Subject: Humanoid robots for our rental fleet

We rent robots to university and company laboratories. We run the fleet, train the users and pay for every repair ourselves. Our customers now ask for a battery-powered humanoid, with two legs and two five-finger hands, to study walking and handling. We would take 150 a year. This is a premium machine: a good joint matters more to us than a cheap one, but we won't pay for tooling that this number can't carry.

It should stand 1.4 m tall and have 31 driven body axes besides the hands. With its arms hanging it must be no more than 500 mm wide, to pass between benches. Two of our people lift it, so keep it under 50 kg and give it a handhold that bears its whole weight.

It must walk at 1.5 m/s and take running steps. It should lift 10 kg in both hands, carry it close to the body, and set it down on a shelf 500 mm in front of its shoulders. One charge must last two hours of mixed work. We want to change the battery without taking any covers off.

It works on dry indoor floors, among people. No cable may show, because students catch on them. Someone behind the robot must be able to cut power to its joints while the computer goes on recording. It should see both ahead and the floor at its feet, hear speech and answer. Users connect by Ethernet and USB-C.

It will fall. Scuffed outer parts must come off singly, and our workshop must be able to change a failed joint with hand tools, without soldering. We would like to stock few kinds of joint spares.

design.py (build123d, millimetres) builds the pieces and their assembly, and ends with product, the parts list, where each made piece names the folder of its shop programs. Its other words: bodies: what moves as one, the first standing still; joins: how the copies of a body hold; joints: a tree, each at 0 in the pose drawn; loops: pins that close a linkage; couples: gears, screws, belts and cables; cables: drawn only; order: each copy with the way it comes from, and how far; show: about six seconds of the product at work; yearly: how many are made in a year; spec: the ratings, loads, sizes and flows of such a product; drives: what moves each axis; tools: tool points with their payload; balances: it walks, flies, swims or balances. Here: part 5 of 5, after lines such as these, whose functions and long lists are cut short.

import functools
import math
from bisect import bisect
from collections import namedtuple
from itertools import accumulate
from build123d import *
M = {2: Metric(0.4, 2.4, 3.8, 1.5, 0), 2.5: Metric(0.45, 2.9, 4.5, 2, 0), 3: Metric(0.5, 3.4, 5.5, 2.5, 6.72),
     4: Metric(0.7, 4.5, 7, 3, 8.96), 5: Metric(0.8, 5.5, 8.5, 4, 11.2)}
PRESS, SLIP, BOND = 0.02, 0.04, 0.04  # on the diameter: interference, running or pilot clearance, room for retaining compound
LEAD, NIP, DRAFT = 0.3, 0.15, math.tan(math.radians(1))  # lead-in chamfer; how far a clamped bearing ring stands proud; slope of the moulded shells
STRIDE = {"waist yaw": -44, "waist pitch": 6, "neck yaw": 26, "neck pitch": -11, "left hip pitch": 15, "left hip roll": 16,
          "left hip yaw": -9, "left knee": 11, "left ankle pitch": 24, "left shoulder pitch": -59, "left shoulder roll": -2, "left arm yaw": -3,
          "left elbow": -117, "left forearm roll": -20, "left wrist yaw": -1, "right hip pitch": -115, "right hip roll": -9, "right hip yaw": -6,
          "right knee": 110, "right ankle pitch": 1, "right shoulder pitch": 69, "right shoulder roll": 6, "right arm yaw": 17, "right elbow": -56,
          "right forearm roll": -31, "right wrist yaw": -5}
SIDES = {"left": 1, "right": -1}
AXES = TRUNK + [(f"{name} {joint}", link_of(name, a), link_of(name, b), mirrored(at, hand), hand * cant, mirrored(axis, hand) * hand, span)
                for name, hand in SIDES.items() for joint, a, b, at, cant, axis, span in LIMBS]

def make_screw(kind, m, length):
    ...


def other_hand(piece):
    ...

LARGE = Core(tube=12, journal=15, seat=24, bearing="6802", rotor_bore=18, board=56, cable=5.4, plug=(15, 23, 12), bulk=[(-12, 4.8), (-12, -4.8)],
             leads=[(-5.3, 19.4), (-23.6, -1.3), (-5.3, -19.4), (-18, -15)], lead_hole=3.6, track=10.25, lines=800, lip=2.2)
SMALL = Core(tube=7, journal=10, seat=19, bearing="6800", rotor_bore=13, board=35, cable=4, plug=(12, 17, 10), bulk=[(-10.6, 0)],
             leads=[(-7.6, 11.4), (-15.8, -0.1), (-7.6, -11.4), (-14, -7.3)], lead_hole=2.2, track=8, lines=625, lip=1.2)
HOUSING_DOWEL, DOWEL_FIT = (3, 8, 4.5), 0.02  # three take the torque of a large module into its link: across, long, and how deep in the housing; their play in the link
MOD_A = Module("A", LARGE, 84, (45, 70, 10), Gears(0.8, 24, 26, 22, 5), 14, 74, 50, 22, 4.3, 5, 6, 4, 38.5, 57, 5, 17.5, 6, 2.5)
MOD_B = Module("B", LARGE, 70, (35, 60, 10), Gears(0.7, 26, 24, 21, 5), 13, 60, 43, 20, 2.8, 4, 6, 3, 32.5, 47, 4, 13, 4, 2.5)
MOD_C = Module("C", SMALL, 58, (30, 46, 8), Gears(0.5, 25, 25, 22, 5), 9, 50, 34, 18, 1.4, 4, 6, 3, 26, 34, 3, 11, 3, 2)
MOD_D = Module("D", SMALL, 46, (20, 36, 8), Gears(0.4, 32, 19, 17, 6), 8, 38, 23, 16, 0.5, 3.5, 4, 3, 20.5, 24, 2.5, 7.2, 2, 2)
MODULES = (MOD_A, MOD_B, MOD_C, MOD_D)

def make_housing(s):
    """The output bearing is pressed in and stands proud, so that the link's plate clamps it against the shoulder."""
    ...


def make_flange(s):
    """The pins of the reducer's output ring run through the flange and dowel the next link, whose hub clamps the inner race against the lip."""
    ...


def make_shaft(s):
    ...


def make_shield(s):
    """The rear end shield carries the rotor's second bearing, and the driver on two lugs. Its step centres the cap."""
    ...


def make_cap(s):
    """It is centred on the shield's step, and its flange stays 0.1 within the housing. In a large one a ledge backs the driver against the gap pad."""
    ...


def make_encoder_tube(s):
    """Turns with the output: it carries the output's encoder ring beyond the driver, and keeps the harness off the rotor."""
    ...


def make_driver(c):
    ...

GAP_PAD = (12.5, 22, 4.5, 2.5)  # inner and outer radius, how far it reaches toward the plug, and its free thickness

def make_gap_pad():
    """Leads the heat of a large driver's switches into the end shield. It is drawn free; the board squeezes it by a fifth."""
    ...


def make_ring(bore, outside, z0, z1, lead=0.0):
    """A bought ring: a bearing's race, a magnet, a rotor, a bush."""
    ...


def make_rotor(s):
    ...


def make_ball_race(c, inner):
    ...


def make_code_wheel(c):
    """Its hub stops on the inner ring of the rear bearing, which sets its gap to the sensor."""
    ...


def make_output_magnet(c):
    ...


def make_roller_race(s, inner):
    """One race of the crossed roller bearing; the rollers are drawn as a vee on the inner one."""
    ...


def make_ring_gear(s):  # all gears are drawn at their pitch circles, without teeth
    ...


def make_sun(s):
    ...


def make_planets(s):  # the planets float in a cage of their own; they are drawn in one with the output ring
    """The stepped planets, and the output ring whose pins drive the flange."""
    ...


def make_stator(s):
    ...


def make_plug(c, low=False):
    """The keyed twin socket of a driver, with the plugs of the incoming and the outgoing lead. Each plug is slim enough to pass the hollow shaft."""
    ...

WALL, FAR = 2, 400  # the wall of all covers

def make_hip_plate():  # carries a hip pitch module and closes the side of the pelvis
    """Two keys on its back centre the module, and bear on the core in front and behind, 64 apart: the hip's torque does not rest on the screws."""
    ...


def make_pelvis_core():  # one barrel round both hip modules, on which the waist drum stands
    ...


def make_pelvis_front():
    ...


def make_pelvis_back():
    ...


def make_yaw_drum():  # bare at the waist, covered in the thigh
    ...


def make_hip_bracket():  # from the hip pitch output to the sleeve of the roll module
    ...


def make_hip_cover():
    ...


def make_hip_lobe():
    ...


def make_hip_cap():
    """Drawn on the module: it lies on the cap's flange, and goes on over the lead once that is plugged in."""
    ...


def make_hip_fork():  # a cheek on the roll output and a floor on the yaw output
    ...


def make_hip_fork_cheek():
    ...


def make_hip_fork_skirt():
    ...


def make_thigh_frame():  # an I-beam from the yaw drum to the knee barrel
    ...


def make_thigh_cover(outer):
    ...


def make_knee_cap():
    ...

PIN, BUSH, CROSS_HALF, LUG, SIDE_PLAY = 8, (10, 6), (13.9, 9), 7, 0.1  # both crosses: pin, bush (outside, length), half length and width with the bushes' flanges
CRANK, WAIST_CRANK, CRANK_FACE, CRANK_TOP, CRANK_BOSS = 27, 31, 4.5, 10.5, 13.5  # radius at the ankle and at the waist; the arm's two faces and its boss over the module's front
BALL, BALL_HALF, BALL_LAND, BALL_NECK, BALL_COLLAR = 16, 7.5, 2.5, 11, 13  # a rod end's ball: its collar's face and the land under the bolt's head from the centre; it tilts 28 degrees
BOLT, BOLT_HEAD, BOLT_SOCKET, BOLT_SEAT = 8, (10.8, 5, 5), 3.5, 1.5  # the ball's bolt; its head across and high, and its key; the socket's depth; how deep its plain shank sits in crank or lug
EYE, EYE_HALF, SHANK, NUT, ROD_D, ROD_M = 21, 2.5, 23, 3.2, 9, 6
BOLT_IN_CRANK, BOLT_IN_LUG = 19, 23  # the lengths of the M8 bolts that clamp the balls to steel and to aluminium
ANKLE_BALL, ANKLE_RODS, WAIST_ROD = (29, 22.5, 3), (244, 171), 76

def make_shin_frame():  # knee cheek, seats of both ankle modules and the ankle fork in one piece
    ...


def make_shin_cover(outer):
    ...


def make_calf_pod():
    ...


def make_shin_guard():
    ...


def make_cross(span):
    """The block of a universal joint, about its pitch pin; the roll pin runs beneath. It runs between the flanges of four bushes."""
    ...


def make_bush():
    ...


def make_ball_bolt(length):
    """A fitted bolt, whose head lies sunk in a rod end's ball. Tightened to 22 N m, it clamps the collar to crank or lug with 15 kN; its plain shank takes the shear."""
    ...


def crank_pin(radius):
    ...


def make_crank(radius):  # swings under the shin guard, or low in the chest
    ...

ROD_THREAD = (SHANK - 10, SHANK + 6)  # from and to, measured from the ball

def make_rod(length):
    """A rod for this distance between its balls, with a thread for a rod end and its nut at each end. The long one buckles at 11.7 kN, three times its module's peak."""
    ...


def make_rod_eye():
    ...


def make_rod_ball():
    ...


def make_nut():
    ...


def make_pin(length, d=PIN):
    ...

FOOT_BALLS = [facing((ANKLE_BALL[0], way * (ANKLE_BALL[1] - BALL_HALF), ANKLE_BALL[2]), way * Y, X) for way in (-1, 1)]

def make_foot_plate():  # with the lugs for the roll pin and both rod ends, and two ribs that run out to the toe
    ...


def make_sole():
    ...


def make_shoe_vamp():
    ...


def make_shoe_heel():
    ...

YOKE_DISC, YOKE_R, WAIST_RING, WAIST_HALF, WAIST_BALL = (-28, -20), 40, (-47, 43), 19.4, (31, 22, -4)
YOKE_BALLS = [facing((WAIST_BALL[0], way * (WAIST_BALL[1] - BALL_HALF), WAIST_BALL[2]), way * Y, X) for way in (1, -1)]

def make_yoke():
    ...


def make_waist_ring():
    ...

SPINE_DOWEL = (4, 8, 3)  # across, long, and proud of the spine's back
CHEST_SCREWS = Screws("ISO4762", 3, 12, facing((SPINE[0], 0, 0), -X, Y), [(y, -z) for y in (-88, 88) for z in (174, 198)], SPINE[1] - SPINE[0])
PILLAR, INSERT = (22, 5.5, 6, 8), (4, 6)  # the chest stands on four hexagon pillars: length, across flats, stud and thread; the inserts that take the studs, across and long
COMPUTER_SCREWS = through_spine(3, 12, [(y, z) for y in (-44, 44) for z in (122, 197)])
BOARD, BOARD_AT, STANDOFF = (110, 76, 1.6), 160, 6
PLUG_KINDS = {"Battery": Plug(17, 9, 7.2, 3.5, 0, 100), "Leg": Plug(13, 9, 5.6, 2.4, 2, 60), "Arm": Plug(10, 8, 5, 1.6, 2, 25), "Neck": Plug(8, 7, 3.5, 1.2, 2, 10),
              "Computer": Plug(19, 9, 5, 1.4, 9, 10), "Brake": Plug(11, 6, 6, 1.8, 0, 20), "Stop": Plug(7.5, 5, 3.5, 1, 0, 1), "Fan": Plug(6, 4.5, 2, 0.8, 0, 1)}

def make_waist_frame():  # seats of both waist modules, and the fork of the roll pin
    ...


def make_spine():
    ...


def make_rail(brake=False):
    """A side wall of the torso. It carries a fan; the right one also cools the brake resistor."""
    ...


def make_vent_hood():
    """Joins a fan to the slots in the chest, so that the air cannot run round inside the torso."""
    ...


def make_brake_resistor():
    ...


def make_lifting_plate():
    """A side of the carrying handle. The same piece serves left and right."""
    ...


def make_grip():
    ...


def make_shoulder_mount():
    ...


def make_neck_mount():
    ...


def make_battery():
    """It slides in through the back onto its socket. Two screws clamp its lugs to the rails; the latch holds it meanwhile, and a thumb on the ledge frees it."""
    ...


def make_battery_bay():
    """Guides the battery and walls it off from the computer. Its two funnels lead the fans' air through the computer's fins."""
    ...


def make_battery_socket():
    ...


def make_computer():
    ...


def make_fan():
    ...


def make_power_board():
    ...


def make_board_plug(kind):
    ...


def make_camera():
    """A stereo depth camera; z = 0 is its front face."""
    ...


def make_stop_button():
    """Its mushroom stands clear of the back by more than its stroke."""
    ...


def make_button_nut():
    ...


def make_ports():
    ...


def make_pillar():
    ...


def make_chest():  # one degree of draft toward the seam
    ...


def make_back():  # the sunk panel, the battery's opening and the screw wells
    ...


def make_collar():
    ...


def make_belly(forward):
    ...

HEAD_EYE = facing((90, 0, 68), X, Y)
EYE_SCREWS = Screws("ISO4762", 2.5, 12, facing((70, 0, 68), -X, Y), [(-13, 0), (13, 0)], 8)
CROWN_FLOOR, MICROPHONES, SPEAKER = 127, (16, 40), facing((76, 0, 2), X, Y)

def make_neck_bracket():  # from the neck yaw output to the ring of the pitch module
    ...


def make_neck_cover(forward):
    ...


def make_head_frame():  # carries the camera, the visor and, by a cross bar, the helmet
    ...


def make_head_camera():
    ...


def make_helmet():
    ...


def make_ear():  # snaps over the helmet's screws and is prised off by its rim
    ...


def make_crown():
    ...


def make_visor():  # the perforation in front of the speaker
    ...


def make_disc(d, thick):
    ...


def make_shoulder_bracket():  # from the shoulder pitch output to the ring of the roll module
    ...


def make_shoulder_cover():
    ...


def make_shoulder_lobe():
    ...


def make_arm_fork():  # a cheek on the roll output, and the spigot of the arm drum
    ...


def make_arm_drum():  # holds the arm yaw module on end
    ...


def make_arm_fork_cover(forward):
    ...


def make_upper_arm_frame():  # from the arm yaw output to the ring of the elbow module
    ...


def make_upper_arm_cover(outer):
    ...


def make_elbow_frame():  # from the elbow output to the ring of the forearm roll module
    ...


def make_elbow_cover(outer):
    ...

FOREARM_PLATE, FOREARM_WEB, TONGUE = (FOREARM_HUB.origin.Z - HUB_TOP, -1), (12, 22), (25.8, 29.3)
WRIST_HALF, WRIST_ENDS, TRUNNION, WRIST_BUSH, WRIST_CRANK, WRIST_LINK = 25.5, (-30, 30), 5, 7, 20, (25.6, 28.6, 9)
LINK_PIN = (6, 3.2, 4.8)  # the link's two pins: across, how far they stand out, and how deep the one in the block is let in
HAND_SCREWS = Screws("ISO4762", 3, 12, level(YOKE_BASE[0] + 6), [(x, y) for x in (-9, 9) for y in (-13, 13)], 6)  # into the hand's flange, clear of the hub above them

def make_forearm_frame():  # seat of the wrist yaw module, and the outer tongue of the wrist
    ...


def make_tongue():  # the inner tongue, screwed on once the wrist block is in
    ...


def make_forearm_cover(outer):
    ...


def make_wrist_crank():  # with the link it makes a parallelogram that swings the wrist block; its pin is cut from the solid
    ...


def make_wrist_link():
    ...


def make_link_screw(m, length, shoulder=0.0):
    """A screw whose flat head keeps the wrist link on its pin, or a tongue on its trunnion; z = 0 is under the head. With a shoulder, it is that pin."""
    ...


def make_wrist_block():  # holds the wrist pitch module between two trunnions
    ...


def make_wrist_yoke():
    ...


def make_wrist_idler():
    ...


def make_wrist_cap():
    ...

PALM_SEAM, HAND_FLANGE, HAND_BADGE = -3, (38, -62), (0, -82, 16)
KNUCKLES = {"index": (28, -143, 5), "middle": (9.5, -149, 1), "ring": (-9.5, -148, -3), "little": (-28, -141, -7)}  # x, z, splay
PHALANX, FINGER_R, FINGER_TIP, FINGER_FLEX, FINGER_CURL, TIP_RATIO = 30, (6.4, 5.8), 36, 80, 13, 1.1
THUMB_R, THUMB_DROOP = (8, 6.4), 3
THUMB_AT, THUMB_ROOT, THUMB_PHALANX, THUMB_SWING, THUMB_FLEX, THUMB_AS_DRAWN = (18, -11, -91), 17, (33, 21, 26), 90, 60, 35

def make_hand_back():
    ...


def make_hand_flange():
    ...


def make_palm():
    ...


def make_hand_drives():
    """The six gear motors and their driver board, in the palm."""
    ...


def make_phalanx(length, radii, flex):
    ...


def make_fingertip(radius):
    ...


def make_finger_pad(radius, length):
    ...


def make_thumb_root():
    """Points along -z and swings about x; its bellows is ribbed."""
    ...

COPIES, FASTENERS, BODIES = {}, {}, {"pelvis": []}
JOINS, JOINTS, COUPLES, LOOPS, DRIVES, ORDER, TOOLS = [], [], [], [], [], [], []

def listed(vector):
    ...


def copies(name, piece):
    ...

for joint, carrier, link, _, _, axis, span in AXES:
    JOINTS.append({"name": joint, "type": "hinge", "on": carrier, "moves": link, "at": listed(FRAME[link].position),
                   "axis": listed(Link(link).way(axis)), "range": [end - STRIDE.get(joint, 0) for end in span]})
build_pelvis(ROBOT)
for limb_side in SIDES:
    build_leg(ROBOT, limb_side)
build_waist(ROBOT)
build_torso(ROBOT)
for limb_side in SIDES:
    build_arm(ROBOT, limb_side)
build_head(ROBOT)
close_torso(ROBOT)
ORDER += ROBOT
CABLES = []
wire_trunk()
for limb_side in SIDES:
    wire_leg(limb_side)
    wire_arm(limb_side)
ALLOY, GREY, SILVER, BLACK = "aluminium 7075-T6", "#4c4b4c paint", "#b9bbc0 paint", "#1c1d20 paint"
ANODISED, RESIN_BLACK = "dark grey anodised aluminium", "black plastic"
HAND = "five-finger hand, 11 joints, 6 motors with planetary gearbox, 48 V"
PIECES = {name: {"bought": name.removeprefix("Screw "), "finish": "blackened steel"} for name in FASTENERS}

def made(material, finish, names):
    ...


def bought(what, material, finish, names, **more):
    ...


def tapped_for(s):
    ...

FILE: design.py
for size in MODULES:
    n = size.name
    made(ALLOY, ANODISED, f"Housing {n}, Shield {n}, Cap {n}")
    made("alloy steel 42CrMo4", "blackened steel", f"Flange {n}")
    made("alloy steel 42CrMo4", "steel", f"Rotor shaft {n}")
    made("stainless steel 304", "stainless steel", f"Encoder tube {n}")
    bought("crossed roller bearing %g x %g x %g, sealed" % size.roller, "steel", "steel", f"Outer race {n}, Inner race {n}")
    bought(f"compound planetary reducer set (Wolfrom) {size.gears.ratio:g}:1, {size.peak} N m peak", "steel", "steel", f"Ring gear {n}, Sun {n}, Planets {n}")
    bought(f"frameless motor {size.stator_d} x {size.motor_l}, 48 V, {size.motor_peak} N m peak", "copper", "copper", f"Stator {n}")
    bought(f"frameless motor {size.stator_d} x {size.motor_l}, 48 V, {size.motor_peak} N m peak", "steel", "steel", f"Rotor {n}")
for core in (LARGE, SMALL):
    n, amps = core.board, "30 A, 60 A peak" if core is LARGE else "16 A, 25 A peak"
    made("FR4", "green plastic", f"Driver {n}")
    bought(f"BEARING {core.bearing}", "steel", "steel", f"Bearing {core.bearing} outer, Bearing {core.bearing} inner")
    bought(f"keyed twin power and CAN socket with its plugs, {amps}, upright", "PA6", RESIN_BLACK, f"Plug {n}")
    bought(f"keyed twin power and CAN socket with its plugs, {amps}, angled", "PA6", RESIN_BLACK, f"Low plug {n}")
    bought(f"reflective code wheel on a hub, {core.lines} lines and index, bore {core.journal}", "aluminium", "aluminium", f"Code wheel {n}")
    bought(f"encoder ring magnet, sintered NdFeB, diametral, bore {core.tube}", "steel", "blackened steel", f"Output magnet {n}")
made(ALLOY, ANODISED, "Pelvis core, Hip plate, Yaw drum, Hip bracket*, Hip fork, Thigh frame*, Shin frame*, Foot plate, Yoke, Waist ring, Waist frame, "
     "Spine, Rail*, Lifting plate, Grip, Shoulder mount, Neck mount, Neck bracket, Head frame, Shoulder bracket, Arm fork, Arm drum, Upper arm frame*, Elbow frame*, Forearm frame*, Tongue, "
     "Wrist block, Wrist yoke, Wrist idler")
made("alloy steel 42CrMo4", "blackened steel", "Ankle crank, Waist crank, Wrist crank, Ankle cross, Waist cross, Long ankle rod, Short ankle rod, Waist rod, "
     f"Ball bolt {BOLT_IN_CRANK}, Ball bolt {BOLT_IN_LUG}")
made("PA12", GREY, "Pelvis front, Pelvis back, Hip cover*, Hip lobe*, Hip cap, Hip fork cheek, Hip fork skirt, Outer thigh cover*, Inner thigh cover*, Outer shin cover*, Inner shin cover*, "
     "Shin guard*, Calf pod, Belly front, Belly back, Collar, Front neck cover, Rear neck cover, Helmet, Ear, Crown, Shoulder cover, Shoulder lobe, Front arm cover*, Rear arm cover*, "
     "Outer upper arm cover*, Inner upper arm cover*, Outer elbow cover*, Inner elbow cover*, Outer forearm cover*, Inner forearm cover*, Wrist cap")
made("phosphor bronze", GREY, "Wrist link")
made("PC-ABS", SILVER, "Chest, Back")
made("PA12", BLACK, "Knee cap, Shoe vamp, Shoe heel, Visor")
made("PA12", "white plastic", "Battery bay, Vent hood*")
made("rubber", "black rubber", "Sole")
made("FR4", "green plastic", "Power board")
bought(f"thermal gap pad {GAP_PAD[3]} mm, 6 W/mK, ultra-soft, die-cut", "silicone", "grey plastic", "Gap pad")
ROD_END = f"high-misalignment rod end, bore {BOLT}, M{ROD_M} female, short"
bought(ROD_END, "steel", "steel", "Rod eye", threads=[{"male": False, "d": ROD_M, "pitch": 1, "from": [0, 0, SHANK], "to": [0, 0, ROD_THREAD[0] - 1]}])
bought(ROD_END, "steel", "steel", "Rod ball")
bought(f"ISO4035 M{ROD_M}", "steel", "steel", "Nut")
for bolt_length in (BOLT_IN_CRANK, BOLT_IN_LUG):
    PIECES[f"Ball bolt {bolt_length}"]["threads"] = [{"male": True, "d": BOLT, "pitch": 1.25, "from": [0, 0, -BALL_HALF - BALL_LAND - BOLT_SEAT], "to": [0, 0, -bolt_length]}]
for lugs, faces, depth in (("Ankle crank", [crank_pin(CRANK)], CRANK_BOSS - CRANK_FACE), ("Waist crank", [crank_pin(WAIST_CRANK)], CRANK_BOSS - CRANK_FACE), ("Foot plate", FOOT_BALLS, 14), ("Yoke", YOKE_BALLS, 14)):
    PIECES[lugs]["threads"] = [{"male": False, "d": BOLT, "pitch": 1.25, "from": listed(face.offset(-BOLT_SEAT).origin), "to": listed(face.offset(-depth).origin)} for face in faces]
bought("hardened dowel pin ISO 8734, %g x %g" % HOUSING_DOWEL[:2], "steel", "steel", "Housing dowel")
bought(f"INSERT M{CHEST_SCREWS.m}x{INSERT[1]}", "brass", "brass", "Insert")
PILLAR_THREAD = {"d": CHEST_SCREWS.m, "pitch": M[CHEST_SCREWS.m].pitch}
bought(f"hexagon spacer M{CHEST_SCREWS.m} x {PILLAR[0]}, male-female", "steel", "zinc steel", "Pillar",
       threads=[{"male": True, **PILLAR_THREAD, "from": [0, 0, 0], "to": [0, 0, -PILLAR[2]]}, {"male": False, **PILLAR_THREAD, "from": [0, 0, PILLAR[0]], "to": [0, 0, PILLAR[0] - PILLAR[3]]}])
bought("hardened dowel pin ISO 8734, %g x %g" % SPINE_DOWEL[:2], "steel", "steel", "Dowel")
for pin_length in (30, 40, 50):
    bought(f"hardened dowel pin ISO 8734, {PIN} x {pin_length}", "steel", "steel", f"Pin {PIN}x{pin_length}")
bought("flanged plain bearing bush 8 x 10 x 7, bore E10", "phosphor bronze", "bronze", "Bush")
bought("wrapped plain bearing bush 5 x 7, ISO 3547, steel-backed with a PTFE lining, cut to 3.5", "steel", "steel", "Wrist bush")
bought("ultra-low head screw M3 x 6", "steel", "blackened steel", "Link screw", threads=[{"male": True, "d": 3, "pitch": 0.5, "from": [0, 0, 0], "to": [0, 0, -6]}])
bought("ultra-low head shoulder screw 6 x 8, M4", "steel", "blackened steel", "Link pin", threads=[{"male": True, "d": 4, "pitch": 0.7, "from": [0, 0, -8], "to": [0, 0, -13]}])
bought("spacer 3.2 x 6 x 6", "PA6", "white plastic", "Standoff")
for plug_kind, plug_size in PLUG_KINDS.items():
    bought(f"keyed locking plug with its board socket, {2 + plug_size.signals} poles, pitch {plug_size.pitch:g}, {plug_size.amps} A peak", "PA6", RESIN_BLACK, f"{plug_kind} plug")
bought("blind-mate battery socket, 2 x 60 A and 4 signal contacts, panel mount", "PA6", RESIN_BLACK, "Battery socket")
bought("thick-film brake resistor 3.3 ohm, 100 W on a heat sink, with leads", "aluminium", RESIN_BLACK, "Brake resistor", grams=30)
bought("lithium-ion battery 48 V 10 Ah, with protection board, thermistor, latch, two metal lugs and floating blind-mate contacts", "PC", RESIN_BLACK, "Battery", grams=2700)
bought("GPU computer 48 V 130 W, with heat sink and inertial unit", "aluminium", "black anodised aluminium", "Computer", grams=850, threads=tapped_for(COMPUTER_SCREWS))
bought("fan 50 x 15, 12 V 2.2 W, 9 L/s", "PBT-GF30", RESIN_BLACK, "Fan", grams=30)
BUTTON, BUTTON_THREAD = "stop button 16 mm, latching, normally closed", {"d": 16, "pitch": 1, "from": [0, 0, -WALL]}
bought(BUTTON, "PC", "red plastic", "Stop button", grams=12, threads=[{"male": True, **BUTTON_THREAD, "to": [0, 0, -8]}])
bought("panel nut M16 x 1", "PA6", RESIN_BLACK, "Button nut", threads=[{"male": False, **BUTTON_THREAD, "to": [0, 0, -WALL - 3]}])
bought("socket panel: Ethernet, 2 x USB-C, charge, power key", "PC", RESIN_BLACK, "Ports", grams=18)
bought("stereo depth camera, USB 5 V", "aluminium", RESIN_BLACK, "Belly camera", grams=25)
bought("wide-angle stereo depth camera with audio hub, GMSL, 12 V over its coaxial lead", "aluminium", RESIN_BLACK, "Head camera", grams=25,
       threads=tapped_for(EYE_SCREWS._replace(plane=Plane(HEAD_EYE.location.inverse() * EYE_SCREWS.plane.location))))
bought("microphone array, 4 capsules", "PC", RESIN_BLACK, "Microphones", grams=8)
bought("loudspeaker 26 mm, 5 W", "steel", RESIN_BLACK, "Speaker", grams=10)
bought(HAND, "aluminium", ANODISED, "Hand flange", threads=tapped_for(HAND_SCREWS))
bought(HAND, "aluminium", SILVER, "Hand back*, Phalanx, Fingertip")
bought(HAND, "steel", "steel", "Hand drives*")
bought(HAND, "PA6", RESIN_BLACK, "Palm*, Hand badge, Finger pad, Thumb root, Thumb phalanx, Thumb tip, Thumb pad")


def both(angles):
    return {f"{limb} {joint}": angle for joint, angle in angles.items() for limb in SIDES}


def other_foot(pose):
    swap = lambda joint: joint.replace("left", "right") if "left" in joint else joint.replace("right", "left")
    return {swap(joint): -angle if joint in ("waist yaw", "waist roll", "neck yaw") else angle for joint, angle in pose.items()}


def move(seconds, pose, grip=None):
    """grip: how far the hands close, from 0 to 1."""
    angles = {joint: angle - STRIDE.get(joint, 0) for joint, angle in pose.items()}
    if grip is not None:
        angles |= both({f"{finger} finger": grip * (FINGER_FLEX - FINGER_CURL - 10) for finger in KNUCKLES} | {"thumb root": -grip * 20, "thumb": grip * 25})
    return {"move": angles, "seconds": seconds}


LEAP = {joint: STRIDE.get(joint, 0) for joint, *_ in AXES}
PASSING = LEAP | {"waist yaw": 0, "neck yaw": 0, "left hip pitch": -45, "left knee": 115, "left ankle pitch": 15, "right hip pitch": -58, "right knee": 72, "right ankle pitch": -32} | both(
    {"hip roll": 8, "hip yaw": -6, "shoulder pitch": 0, "shoulder roll": 16, "arm yaw": 0, "elbow": -90})
PUSH = {joint: (PASSING[joint] + angle) / 2 for joint, angle in other_foot(LEAP).items()} | {"right hip pitch": -15, "right knee": 62, "right ankle pitch": -20}
WAVE = PASSING | {"waist pitch": -18, "waist roll": -8, "neck pitch": -5, "neck yaw": -25, "left hip roll": 22, "left ankle roll": 15, "right ankle roll": -4,
                  "right shoulder pitch": -10, "right shoulder roll": 85, "right arm yaw": 85, "right elbow": -115, "right forearm roll": -70, "right wrist pitch": 30, "right wrist yaw": -25}
WAVE_OUT = WAVE | {"right elbow": -45, "right wrist yaw": 35, "right wrist pitch": -30, "left wrist pitch": 40, "left wrist yaw": 30, "neck pitch": 20}
SHOW = [move(0.6, PASSING, 1), move(0.3, PUSH), move(0.3, other_foot(LEAP)), move(0.6, other_foot(PASSING)), move(0.3, other_foot(PUSH)), move(0.3, LEAP),
        move(0.6, PASSING), move(0.8, WAVE, 0), move(0.45, WAVE_OUT), move(0.45, WAVE), move(0.7, PASSING, 1), move(0.6, LEAP, 0)]

if __name__ == "__main__":
    assembly = Compound(children=[
        *copies("Pelvis core", make_pelvis_core()),  # Pelvis core
        *copies("Yaw drum", make_yaw_drum()),  # Yaw drum
        *copies("Housing B", make_housing(MOD_B)),  # Housing B
        *copies("Bearing 6802 outer", make_ball_race(LARGE, inner=False)),  # Bearing 6802 outer
        *copies("Bearing 6802 inner", make_ball_race(LARGE, inner=True)),  # Bearing 6802 inner
        *copies("Rotor shaft B", make_shaft(MOD_B)),  # Rotor shaft B
        *copies("Stator B", make_stator(MOD_B)),  # Stator B
        *copies("Rotor B", make_rotor(MOD_B)),  # Rotor B
        *copies("Shield B", make_shield(MOD_B)),  # Shield B
        *copies("Code wheel 56", make_code_wheel(LARGE)),  # Code wheel 56
        *copies("Ring gear B", make_ring_gear(MOD_B)),  # Ring gear B
        *copies("Sun B", make_sun(MOD_B)),  # Sun B
        *copies("Planets B", make_planets(MOD_B)),  # Planets B
        *copies("Flange B", make_flange(MOD_B)),  # Flange B
        *copies("Outer race B", make_roller_race(MOD_B, inner=False)),  # Outer race B
        *copies("Inner race B", make_roller_race(MOD_B, inner=True)),  # Inner race B
        *copies("Encoder tube B", make_encoder_tube(MOD_B)),  # Encoder tube B
        *copies("Gap pad", make_gap_pad()),  # Gap pad
        *copies("Driver 56", make_driver(LARGE)),  # Driver 56
        *copies("Screw ISO4762 M2x5", make_screw("ISO4762", 2, 5)),  # Screw ISO4762 M2x5
        *copies("Output magnet 56", make_output_magnet(LARGE)),  # Output magnet 56
        *copies("Plug 56", make_plug(LARGE)),  # Plug 56
        *copies("Cap B", make_cap(MOD_B)),  # Cap B
        *copies("Screw ISO4762 M2.5x10", make_screw("ISO4762", 2.5, 10)),  # Screw ISO4762 M2.5x10
        *copies("Housing dowel", make_pin(HOUSING_DOWEL[1], HOUSING_DOWEL[0])),  # Housing dowel
        *copies("Screw ISO10642 M3x10", make_screw("ISO10642", 3, 10)),  # Screw ISO10642 M3x10
        *copies("Screw ISO10642 M4x10", make_screw("ISO10642", 4, 10)),  # Screw ISO10642 M4x10
        *copies("Hip plate", make_hip_plate()),  # Hip plate
        *copies("Housing A", make_housing(MOD_A)),  # Housing A
        *copies("Rotor shaft A", make_shaft(MOD_A)),  # Rotor shaft A
        *copies("Stator A", make_stator(MOD_A)),  # Stator A
        *copies("Rotor A", make_rotor(MOD_A)),  # Rotor A
        *copies("Shield A", make_shield(MOD_A)),  # Shield A
        *copies("Ring gear A", make_ring_gear(MOD_A)),  # Ring gear A
        *copies("Sun A", make_sun(MOD_A)),  # Sun A
        *copies("Planets A", make_planets(MOD_A)),  # Planets A
        *copies("Flange A", make_flange(MOD_A)),  # Flange A
        *copies("Outer race A", make_roller_race(MOD_A, inner=False)),  # Outer race A
        *copies("Inner race A", make_roller_race(MOD_A, inner=True)),  # Inner race A
        *copies("Encoder tube A", make_encoder_tube(MOD_A)),  # Encoder tube A
        *copies("Cap A", make_cap(MOD_A)),  # Cap A
        *copies("Screw ISO10642 M4x12", make_screw("ISO10642", 4, 12)),  # Screw ISO10642 M4x12
        *copies("Pelvis back", make_pelvis_back()),  # Pelvis back
        *copies("Screw ISO4762 M2.5x8", make_screw("ISO4762", 2.5, 8)),  # Screw ISO4762 M2.5x8
        *copies("Pelvis front", make_pelvis_front()),  # Pelvis front
        *copies("Screw TAPPING 2.9x13", make_screw("TAPPING", 2.9, 13)),  # Screw TAPPING 2.9x13
        *copies("Hip bracket left", make_hip_bracket()),  # Hip bracket left
        *copies("Screw ISO4762 M5x14", make_screw("ISO4762", 5, 14)),  # Screw ISO4762 M5x14
        *copies("Hip lobe left", make_hip_lobe()),  # Hip lobe left
        *copies("Hip cover left", make_hip_cover()),  # Hip cover left
        *copies("Screw TAPPING 2.2x13", make_screw("TAPPING", 2.2, 13)),  # Screw TAPPING 2.2x13
        *copies("Hip cap", make_hip_cap()),  # Hip cap
        *copies("Screw ISO4762 M2.5x6", make_screw("ISO4762", 2.5, 6)),  # Screw ISO4762 M2.5x6
        *copies("Hip fork", make_hip_fork()),  # Hip fork
        *copies("Screw ISO4762 M4x14", make_screw("ISO4762", 4, 14)),  # Screw ISO4762 M4x14
        *copies("Hip fork cheek", make_hip_fork_cheek()),  # Hip fork cheek
        *copies("Hip fork skirt", make_hip_fork_skirt()),  # Hip fork skirt
        *copies("Screw ISO10642 M3x8", make_screw("ISO10642", 3, 8)),  # Screw ISO10642 M3x8
        *copies("Thigh frame left", make_thigh_frame()),  # Thigh frame left
        *copies("Knee cap", make_knee_cap()),  # Knee cap
        *copies("Outer thigh cover left", make_thigh_cover(outer=True)),  # Outer thigh cover left
        *copies("Inner thigh cover left", make_thigh_cover(outer=False)),  # Inner thigh cover left
        *copies("Screw TAPPING 2.9x19", make_screw("TAPPING", 2.9, 19)),  # Screw TAPPING 2.9x19
        *copies("Foot plate", make_foot_plate()),  # Foot plate
        *copies("Bush", make_bush()),  # Bush
        *copies("Ankle cross", make_cross(CROSS_HALF[1])),  # Ankle cross
        *copies("Pin 8x40", make_pin(40)),  # Pin 8x40
        *copies("Shin frame left", make_shin_frame()),  # Shin frame left
        *copies("Pin 8x30", make_pin(30)),  # Pin 8x30
        *copies("Low plug 56", make_plug(LARGE, low=True)),  # Low plug 56
        *copies("Ankle crank", make_crank(CRANK)),  # Ankle crank
        *copies("Short ankle rod", make_rod(ANKLE_RODS[1])),  # Short ankle rod
        *copies("Nut", make_nut()),  # Nut
        *copies("Rod eye", make_rod_eye()),  # Rod eye
        *copies("Rod ball", make_rod_ball()),  # Rod ball
        *copies("Ball bolt 19", make_ball_bolt(BOLT_IN_CRANK)),  # Ball bolt 19
        *copies("Long ankle rod", make_rod(ANKLE_RODS[0])),  # Long ankle rod
        *copies("Ball bolt 23", make_ball_bolt(BOLT_IN_LUG)),  # Ball bolt 23
        *copies("Calf pod", make_calf_pod()),  # Calf pod
        *copies("Outer shin cover left", make_shin_cover(outer=True)),  # Outer shin cover left
        *copies("Inner shin cover left", make_shin_cover(outer=False)),  # Inner shin cover left
        *copies("Screw TAPPING 2.9x16", make_screw("TAPPING", 2.9, 16)),  # Screw TAPPING 2.9x16
        *copies("Screw TAPPING 2.2x9.5", make_screw("TAPPING", 2.2, 9.5)),  # Screw TAPPING 2.2x9.5
        *copies("Shin guard left", make_shin_guard()),  # Shin guard left
        *copies("Shoe vamp", make_shoe_vamp()),  # Shoe vamp
        *copies("Shoe heel", make_shoe_heel()),  # Shoe heel
        *copies("Screw TAPPING 2.9x9.5", make_screw("TAPPING", 2.9, 9.5)),  # Screw TAPPING 2.9x9.5
        *copies("Sole", make_sole()),  # Sole
        *copies("Hip bracket right", other_hand(make_hip_bracket())),  # Hip bracket right
        *copies("Hip lobe right", other_hand(make_hip_lobe())),  # Hip lobe right
        *copies("Hip cover right", other_hand(make_hip_cover())),  # Hip cover right
        *copies("Thigh frame right", other_hand(make_thigh_frame())),  # Thigh frame right
        *copies("Outer thigh cover right", other_hand(make_thigh_cover(outer=True))),  # Outer thigh cover right
        *copies("Inner thigh cover right", other_hand(make_thigh_cover(outer=False))),  # Inner thigh cover right
        *copies("Shin frame right", other_hand(make_shin_frame())),  # Shin frame right
        *copies("Outer shin cover right", other_hand(make_shin_cover(outer=True))),  # Outer shin cover right
        *copies("Inner shin cover right", other_hand(make_shin_cover(outer=False))),  # Inner shin cover right
        *copies("Shin guard right", other_hand(make_shin_guard())),  # Shin guard right
        *copies("Yoke", make_yoke()),  # Yoke
        *copies("Waist ring", make_waist_ring()),  # Waist ring

        *copies("Waist cross", make_cross(WAIST_HALF)),  # Waist cross
        *copies("Pin 8x50", make_pin(50)),  # Pin 8x50
        *copies("Waist frame", make_waist_frame()),  # Waist frame
        *copies("Waist crank", make_crank(WAIST_CRANK)),  # Waist crank
        *copies("Waist rod", make_rod(WAIST_ROD)),  # Waist rod
        *copies("Belly front", make_belly(forward=True)),  # Belly front
        *copies("Belly camera", make_camera()),  # Belly camera
        *copies("Screw ISO4762 M3x8", make_screw("ISO4762", 3, 8)),  # Screw ISO4762 M3x8
        *copies("Belly back", make_belly(forward=False)),  # Belly back
        *copies("Spine", make_spine()),  # Spine
        *copies("Dowel", make_pin(SPINE_DOWEL[1], SPINE_DOWEL[0])),  # Dowel
        *copies("Screw ISO4762 M5x16", make_screw("ISO4762", 5, 16)),  # Screw ISO4762 M5x16
        *copies("Computer", make_computer()),  # Computer
        *copies("Screw ISO4762 M3x12", make_screw("ISO4762", 3, 12)),  # Screw ISO4762 M3x12
        *copies("Power board", make_power_board()),  # Power board
        *copies("Battery plug", make_board_plug("Battery")),  # Battery plug
        *copies("Arm plug", make_board_plug("Arm")),  # Arm plug
        *copies("Stop plug", make_board_plug("Stop")),  # Stop plug
        *copies("Neck plug", make_board_plug("Neck")),  # Neck plug
        *copies("Computer plug", make_board_plug("Computer")),  # Computer plug
        *copies("Fan plug", make_board_plug("Fan")),  # Fan plug
        *copies("Brake plug", make_board_plug("Brake")),  # Brake plug
        *copies("Leg plug", make_board_plug("Leg")),  # Leg plug
        *copies("Standoff", make_ring(3.2, 6, 0, STANDOFF)),  # Standoff
        *copies("Rail left", make_rail()),  # Rail left
        *copies("Fan", make_fan()),  # Fan
        *copies("Vent hood left", make_vent_hood()),  # Vent hood left
        *copies("Screw TAPPING 4.2x16", make_screw("TAPPING", 4.2, 16)),  # Screw TAPPING 4.2x16
        *copies("Screw ISO10642 M5x16", make_screw("ISO10642", 5, 16)),  # Screw ISO10642 M5x16
        *copies("Screw ISO4762 M3x14", make_screw("ISO4762", 3, 14)),  # Screw ISO4762 M3x14
        *copies("Lifting plate", make_lifting_plate()),  # Lifting plate
        *copies("Screw ISO4762 M4x16", make_screw("ISO4762", 4, 16)),  # Screw ISO4762 M4x16
        *copies("Shoulder mount", make_shoulder_mount()),  # Shoulder mount
        *copies("Housing C", make_housing(MOD_C)),  # Housing C
        *copies("Bearing 6800 outer", make_ball_race(SMALL, inner=False)),  # Bearing 6800 outer
        *copies("Bearing 6800 inner", make_ball_race(SMALL, inner=True)),  # Bearing 6800 inner
        *copies("Rotor shaft C", make_shaft(MOD_C)),  # Rotor shaft C
        *copies("Stator C", make_stator(MOD_C)),  # Stator C
        *copies("Rotor C", make_rotor(MOD_C)),  # Rotor C
        *copies("Shield C", make_shield(MOD_C)),  # Shield C
        *copies("Code wheel 35", make_code_wheel(SMALL)),  # Code wheel 35
        *copies("Ring gear C", make_ring_gear(MOD_C)),  # Ring gear C
        *copies("Sun C", make_sun(MOD_C)),  # Sun C
        *copies("Planets C", make_planets(MOD_C)),  # Planets C
        *copies("Flange C", make_flange(MOD_C)),  # Flange C
        *copies("Outer race C", make_roller_race(MOD_C, inner=False)),  # Outer race C
        *copies("Inner race C", make_roller_race(MOD_C, inner=True)),  # Inner race C
        *copies("Encoder tube C", make_encoder_tube(MOD_C)),  # Encoder tube C
        *copies("Driver 35", make_driver(SMALL)),  # Driver 35
        *copies("Output magnet 35", make_output_magnet(SMALL)),  # Output magnet 35
        *copies("Plug 35", make_plug(SMALL)),  # Plug 35
        *copies("Cap C", make_cap(MOD_C)),  # Cap C
        *copies("Screw ISO4762 M2x10", make_screw("ISO4762", 2, 10)),  # Screw ISO4762 M2x10
        *copies("Screw ISO4762 M4x12", make_screw("ISO4762", 4, 12)),  # Screw ISO4762 M4x12
        *copies("Rail right", other_hand(make_rail(brake=True))),  # Rail right
        *copies("Brake resistor", make_brake_resistor()),  # Brake resistor
        *copies("Screw ISO4762 M4x8", make_screw("ISO4762", 4, 8)),  # Screw ISO4762 M4x8
        *copies("Vent hood right", other_hand(make_vent_hood())),  # Vent hood right
        *copies("Neck mount", make_neck_mount()),  # Neck mount
        *copies("Housing D", make_housing(MOD_D)),  # Housing D
        *copies("Rotor shaft D", make_shaft(MOD_D)),  # Rotor shaft D
        *copies("Stator D", make_stator(MOD_D)),  # Stator D
        *copies("Rotor D", make_rotor(MOD_D)),  # Rotor D
        *copies("Shield D", make_shield(MOD_D)),  # Shield D
        *copies("Ring gear D", make_ring_gear(MOD_D)),  # Ring gear D
        *copies("Sun D", make_sun(MOD_D)),  # Sun D
        *copies("Planets D", make_planets(MOD_D)),  # Planets D
        *copies("Flange D", make_flange(MOD_D)),  # Flange D
        *copies("Outer race D", make_roller_race(MOD_D, inner=False)),  # Outer race D
        *copies("Inner race D", make_roller_race(MOD_D, inner=True)),  # Inner race D
        *copies("Encoder tube D", make_encoder_tube(MOD_D)),  # Encoder tube D
        *copies("Cap D", make_cap(MOD_D)),  # Cap D
        *copies("Grip", make_grip()),  # Grip
        *copies("Screw ISO7380 M5x20", make_screw("ISO7380", 5, 20)),  # Screw ISO7380 M5x20
        *copies("Collar", make_collar()),  # Collar
        *copies("Shoulder bracket", make_shoulder_bracket()),  # Shoulder bracket
        *copies("Screw ISO4762 M3x22", make_screw("ISO4762", 3, 22)),  # Screw ISO4762 M3x22
        *copies("Shoulder cover", make_shoulder_cover()),  # Shoulder cover
        *copies("Shoulder lobe", make_shoulder_lobe()),  # Shoulder lobe
        *copies("Arm drum", make_arm_drum()),  # Arm drum
        *copies("Arm fork", make_arm_fork()),  # Arm fork
        *copies("Front arm cover left", make_arm_fork_cover(forward=True)),  # Front arm cover left
        *copies("Rear arm cover left", make_arm_fork_cover(forward=False)),  # Rear arm cover left
        *copies("Upper arm frame left", make_upper_arm_frame()),  # Upper arm frame left
        *copies("Screw ISO4762 M3x18", make_screw("ISO4762", 3, 18)),  # Screw ISO4762 M3x18
        *copies("Outer upper arm cover left", make_upper_arm_cover(outer=True)),  # Outer upper arm cover left
        *copies("Inner upper arm cover left", make_upper_arm_cover(outer=False)),  # Inner upper arm cover left
        *copies("Screw TAPPING 2.2x16", make_screw("TAPPING", 2.2, 16)),  # Screw TAPPING 2.2x16
        *copies("Elbow frame left", make_elbow_frame()),  # Elbow frame left
        *copies("Inner elbow cover left", make_elbow_cover(outer=False)),  # Inner elbow cover left
        *copies("Outer elbow cover left", make_elbow_cover(outer=True)),  # Outer elbow cover left
        *copies("Forearm frame left", make_forearm_frame()),  # Forearm frame left
        *copies("Screw ISO4762 M2.5x18", make_screw("ISO4762", 2.5, 18)),  # Screw ISO4762 M2.5x18
        *copies("Wrist bush", make_ring(TRUNNION, WRIST_BUSH + 2 * PRESS, 0, TONGUE[1] - TONGUE[0], LEAD)),  # Wrist bush
        *copies("Low plug 35", make_plug(SMALL, low=True)),  # Low plug 35
        *copies("Wrist crank", make_wrist_crank()),  # Wrist crank
        *copies("Wrist block", make_wrist_block()),  # Wrist block
        *copies("Tongue", make_tongue()),  # Tongue
        *copies("Wrist link", make_wrist_link()),  # Wrist link
        *copies("Link screw", make_link_screw(3, 6)),  # Link screw
        *copies("Link pin", make_link_screw(4, 5, LINK_PIN[1] + LINK_PIN[2])),  # Link pin
        *copies("Inner forearm cover left", make_forearm_cover(outer=False)),  # Inner forearm cover left
        *copies("Outer forearm cover left", make_forearm_cover(outer=True)),  # Outer forearm cover left
        *copies("Wrist yoke", make_wrist_yoke()),  # Wrist yoke
        *copies("Hand back left", make_hand_back()),  # Hand back left
        *copies("Hand flange", make_hand_flange()),  # Hand flange
        *copies("Palm left", make_palm()),  # Palm left
        *copies("Hand drives left", make_hand_drives()),  # Hand drives left
        *copies("Hand badge", make_disc(HAND_BADGE[2], 3.5)),  # Hand badge
        *copies("Phalanx", make_phalanx(PHALANX, FINGER_R, FINGER_FLEX * TIP_RATIO)),  # Phalanx
        *copies("Fingertip", make_fingertip(FINGER_R[1])),  # Fingertip
        *copies("Finger pad", make_finger_pad(FINGER_R[1], FINGER_TIP)),  # Finger pad
        *copies("Thumb root", make_thumb_root()),  # Thumb root
        *copies("Thumb phalanx", make_phalanx(THUMB_PHALANX[1], THUMB_R, THUMB_FLEX * TIP_RATIO)),  # Thumb phalanx
        *copies("Thumb tip", make_fingertip(THUMB_R[1])),  # Thumb tip
        *copies("Thumb pad", make_finger_pad(THUMB_R[1], THUMB_PHALANX[2])),  # Thumb pad
        *copies("Wrist idler", make_wrist_idler()),  # Wrist idler
        *copies("Screw ISO4762 M3x10", make_screw("ISO4762", 3, 10)),  # Screw ISO4762 M3x10
        *copies("Wrist cap", make_wrist_cap()),  # Wrist cap
        *copies("Front arm cover right", other_hand(make_arm_fork_cover(forward=True))),  # Front arm cover right
        *copies("Rear arm cover right", other_hand(make_arm_fork_cover(forward=False))),  # Rear arm cover right
        *copies("Upper arm frame right", other_hand(make_upper_arm_frame())),  # Upper arm frame right
        *copies("Outer upper arm cover right", other_hand(make_upper_arm_cover(outer=True))),  # Outer upper arm cover right
        *copies("Inner upper arm cover right", other_hand(make_upper_arm_cover(outer=False))),  # Inner upper arm cover right
        *copies("Elbow frame right", other_hand(make_elbow_frame())),  # Elbow frame right
        *copies("Inner elbow cover right", other_hand(make_elbow_cover(outer=False))),  # Inner elbow cover right
        *copies("Outer elbow cover right", other_hand(make_elbow_cover(outer=True))),  # Outer elbow cover right
        *copies("Forearm frame right", other_hand(make_forearm_frame())),  # Forearm frame right
        *copies("Inner forearm cover right", other_hand(make_forearm_cover(outer=False))),  # Inner forearm cover right
        *copies("Outer forearm cover right", other_hand(make_forearm_cover(outer=True))),  # Outer forearm cover right
        *copies("Hand back right", other_hand(make_hand_back())),  # Hand back right
        *copies("Palm right", other_hand(make_palm())),  # Palm right
        *copies("Hand drives right", other_hand(make_hand_drives())),  # Hand drives right
        *copies("Neck bracket", make_neck_bracket()),  # Neck bracket
        *copies("Rear neck cover", make_neck_cover(forward=False)),  # Rear neck cover
        *copies("Front neck cover", make_neck_cover(forward=True)),  # Front neck cover
        *copies("Head frame", make_head_frame()),  # Head frame
        *copies("Screw ISO4762 M2.5x12", make_screw("ISO4762", 2.5, 12)),  # Screw ISO4762 M2.5x12
        *copies("Head camera", make_head_camera()),  # Head camera
        *copies("Visor", make_visor()),  # Visor
        *copies("Speaker", make_disc(26, 6)),  # Speaker
        *copies("Helmet", make_helmet()),  # Helmet
        *copies("Microphones", make_disc(MICROPHONES[1], 4)),  # Microphones
        *copies("Crown", make_crown()),  # Crown
        *copies("Screw TAPPING 2.2x6.5", make_screw("TAPPING", 2.2, 6.5)),  # Screw TAPPING 2.2x6.5
        *copies("Ear", make_ear()),  # Ear
        *copies("Battery bay", make_battery_bay()),  # Battery bay
        *copies("Battery socket", make_battery_socket()),  # Battery socket
        *copies("Chest", make_chest()),  # Chest
        *copies("Insert", make_ring(CHEST_SCREWS.m, INSERT[0], -INSERT[1], 0)),  # Insert
        *copies("Pillar", make_pillar()),  # Pillar
        *copies("Back", make_back()),  # Back
        *copies("Stop button", make_stop_button()),  # Stop button
        *copies("Button nut", make_button_nut()),  # Button nut
        *copies("Ports", make_ports()),  # Ports
        *copies("Battery", make_battery()),  # Battery
    ])

product = {
    "name": "Running humanoid robot, 1.4 m",
    "yearly": 150,
    "pieces": PIECES, "bodies": BODIES, "joins": JOINS, "joints": JOINTS, "couples": COUPLES, "loops": LOOPS, "drives": DRIVES, "tools": TOOLS,
    "cables": CABLES, "order": ORDER, "show": SHOW, "balances": True,
    "spec": {"grams": 42500, "volts": 48, "watts": 240, "run_hours": 2, "loads": [{"on": "Grip-1", "newtons": 420, "way": [0, 0, 1]}]},
}
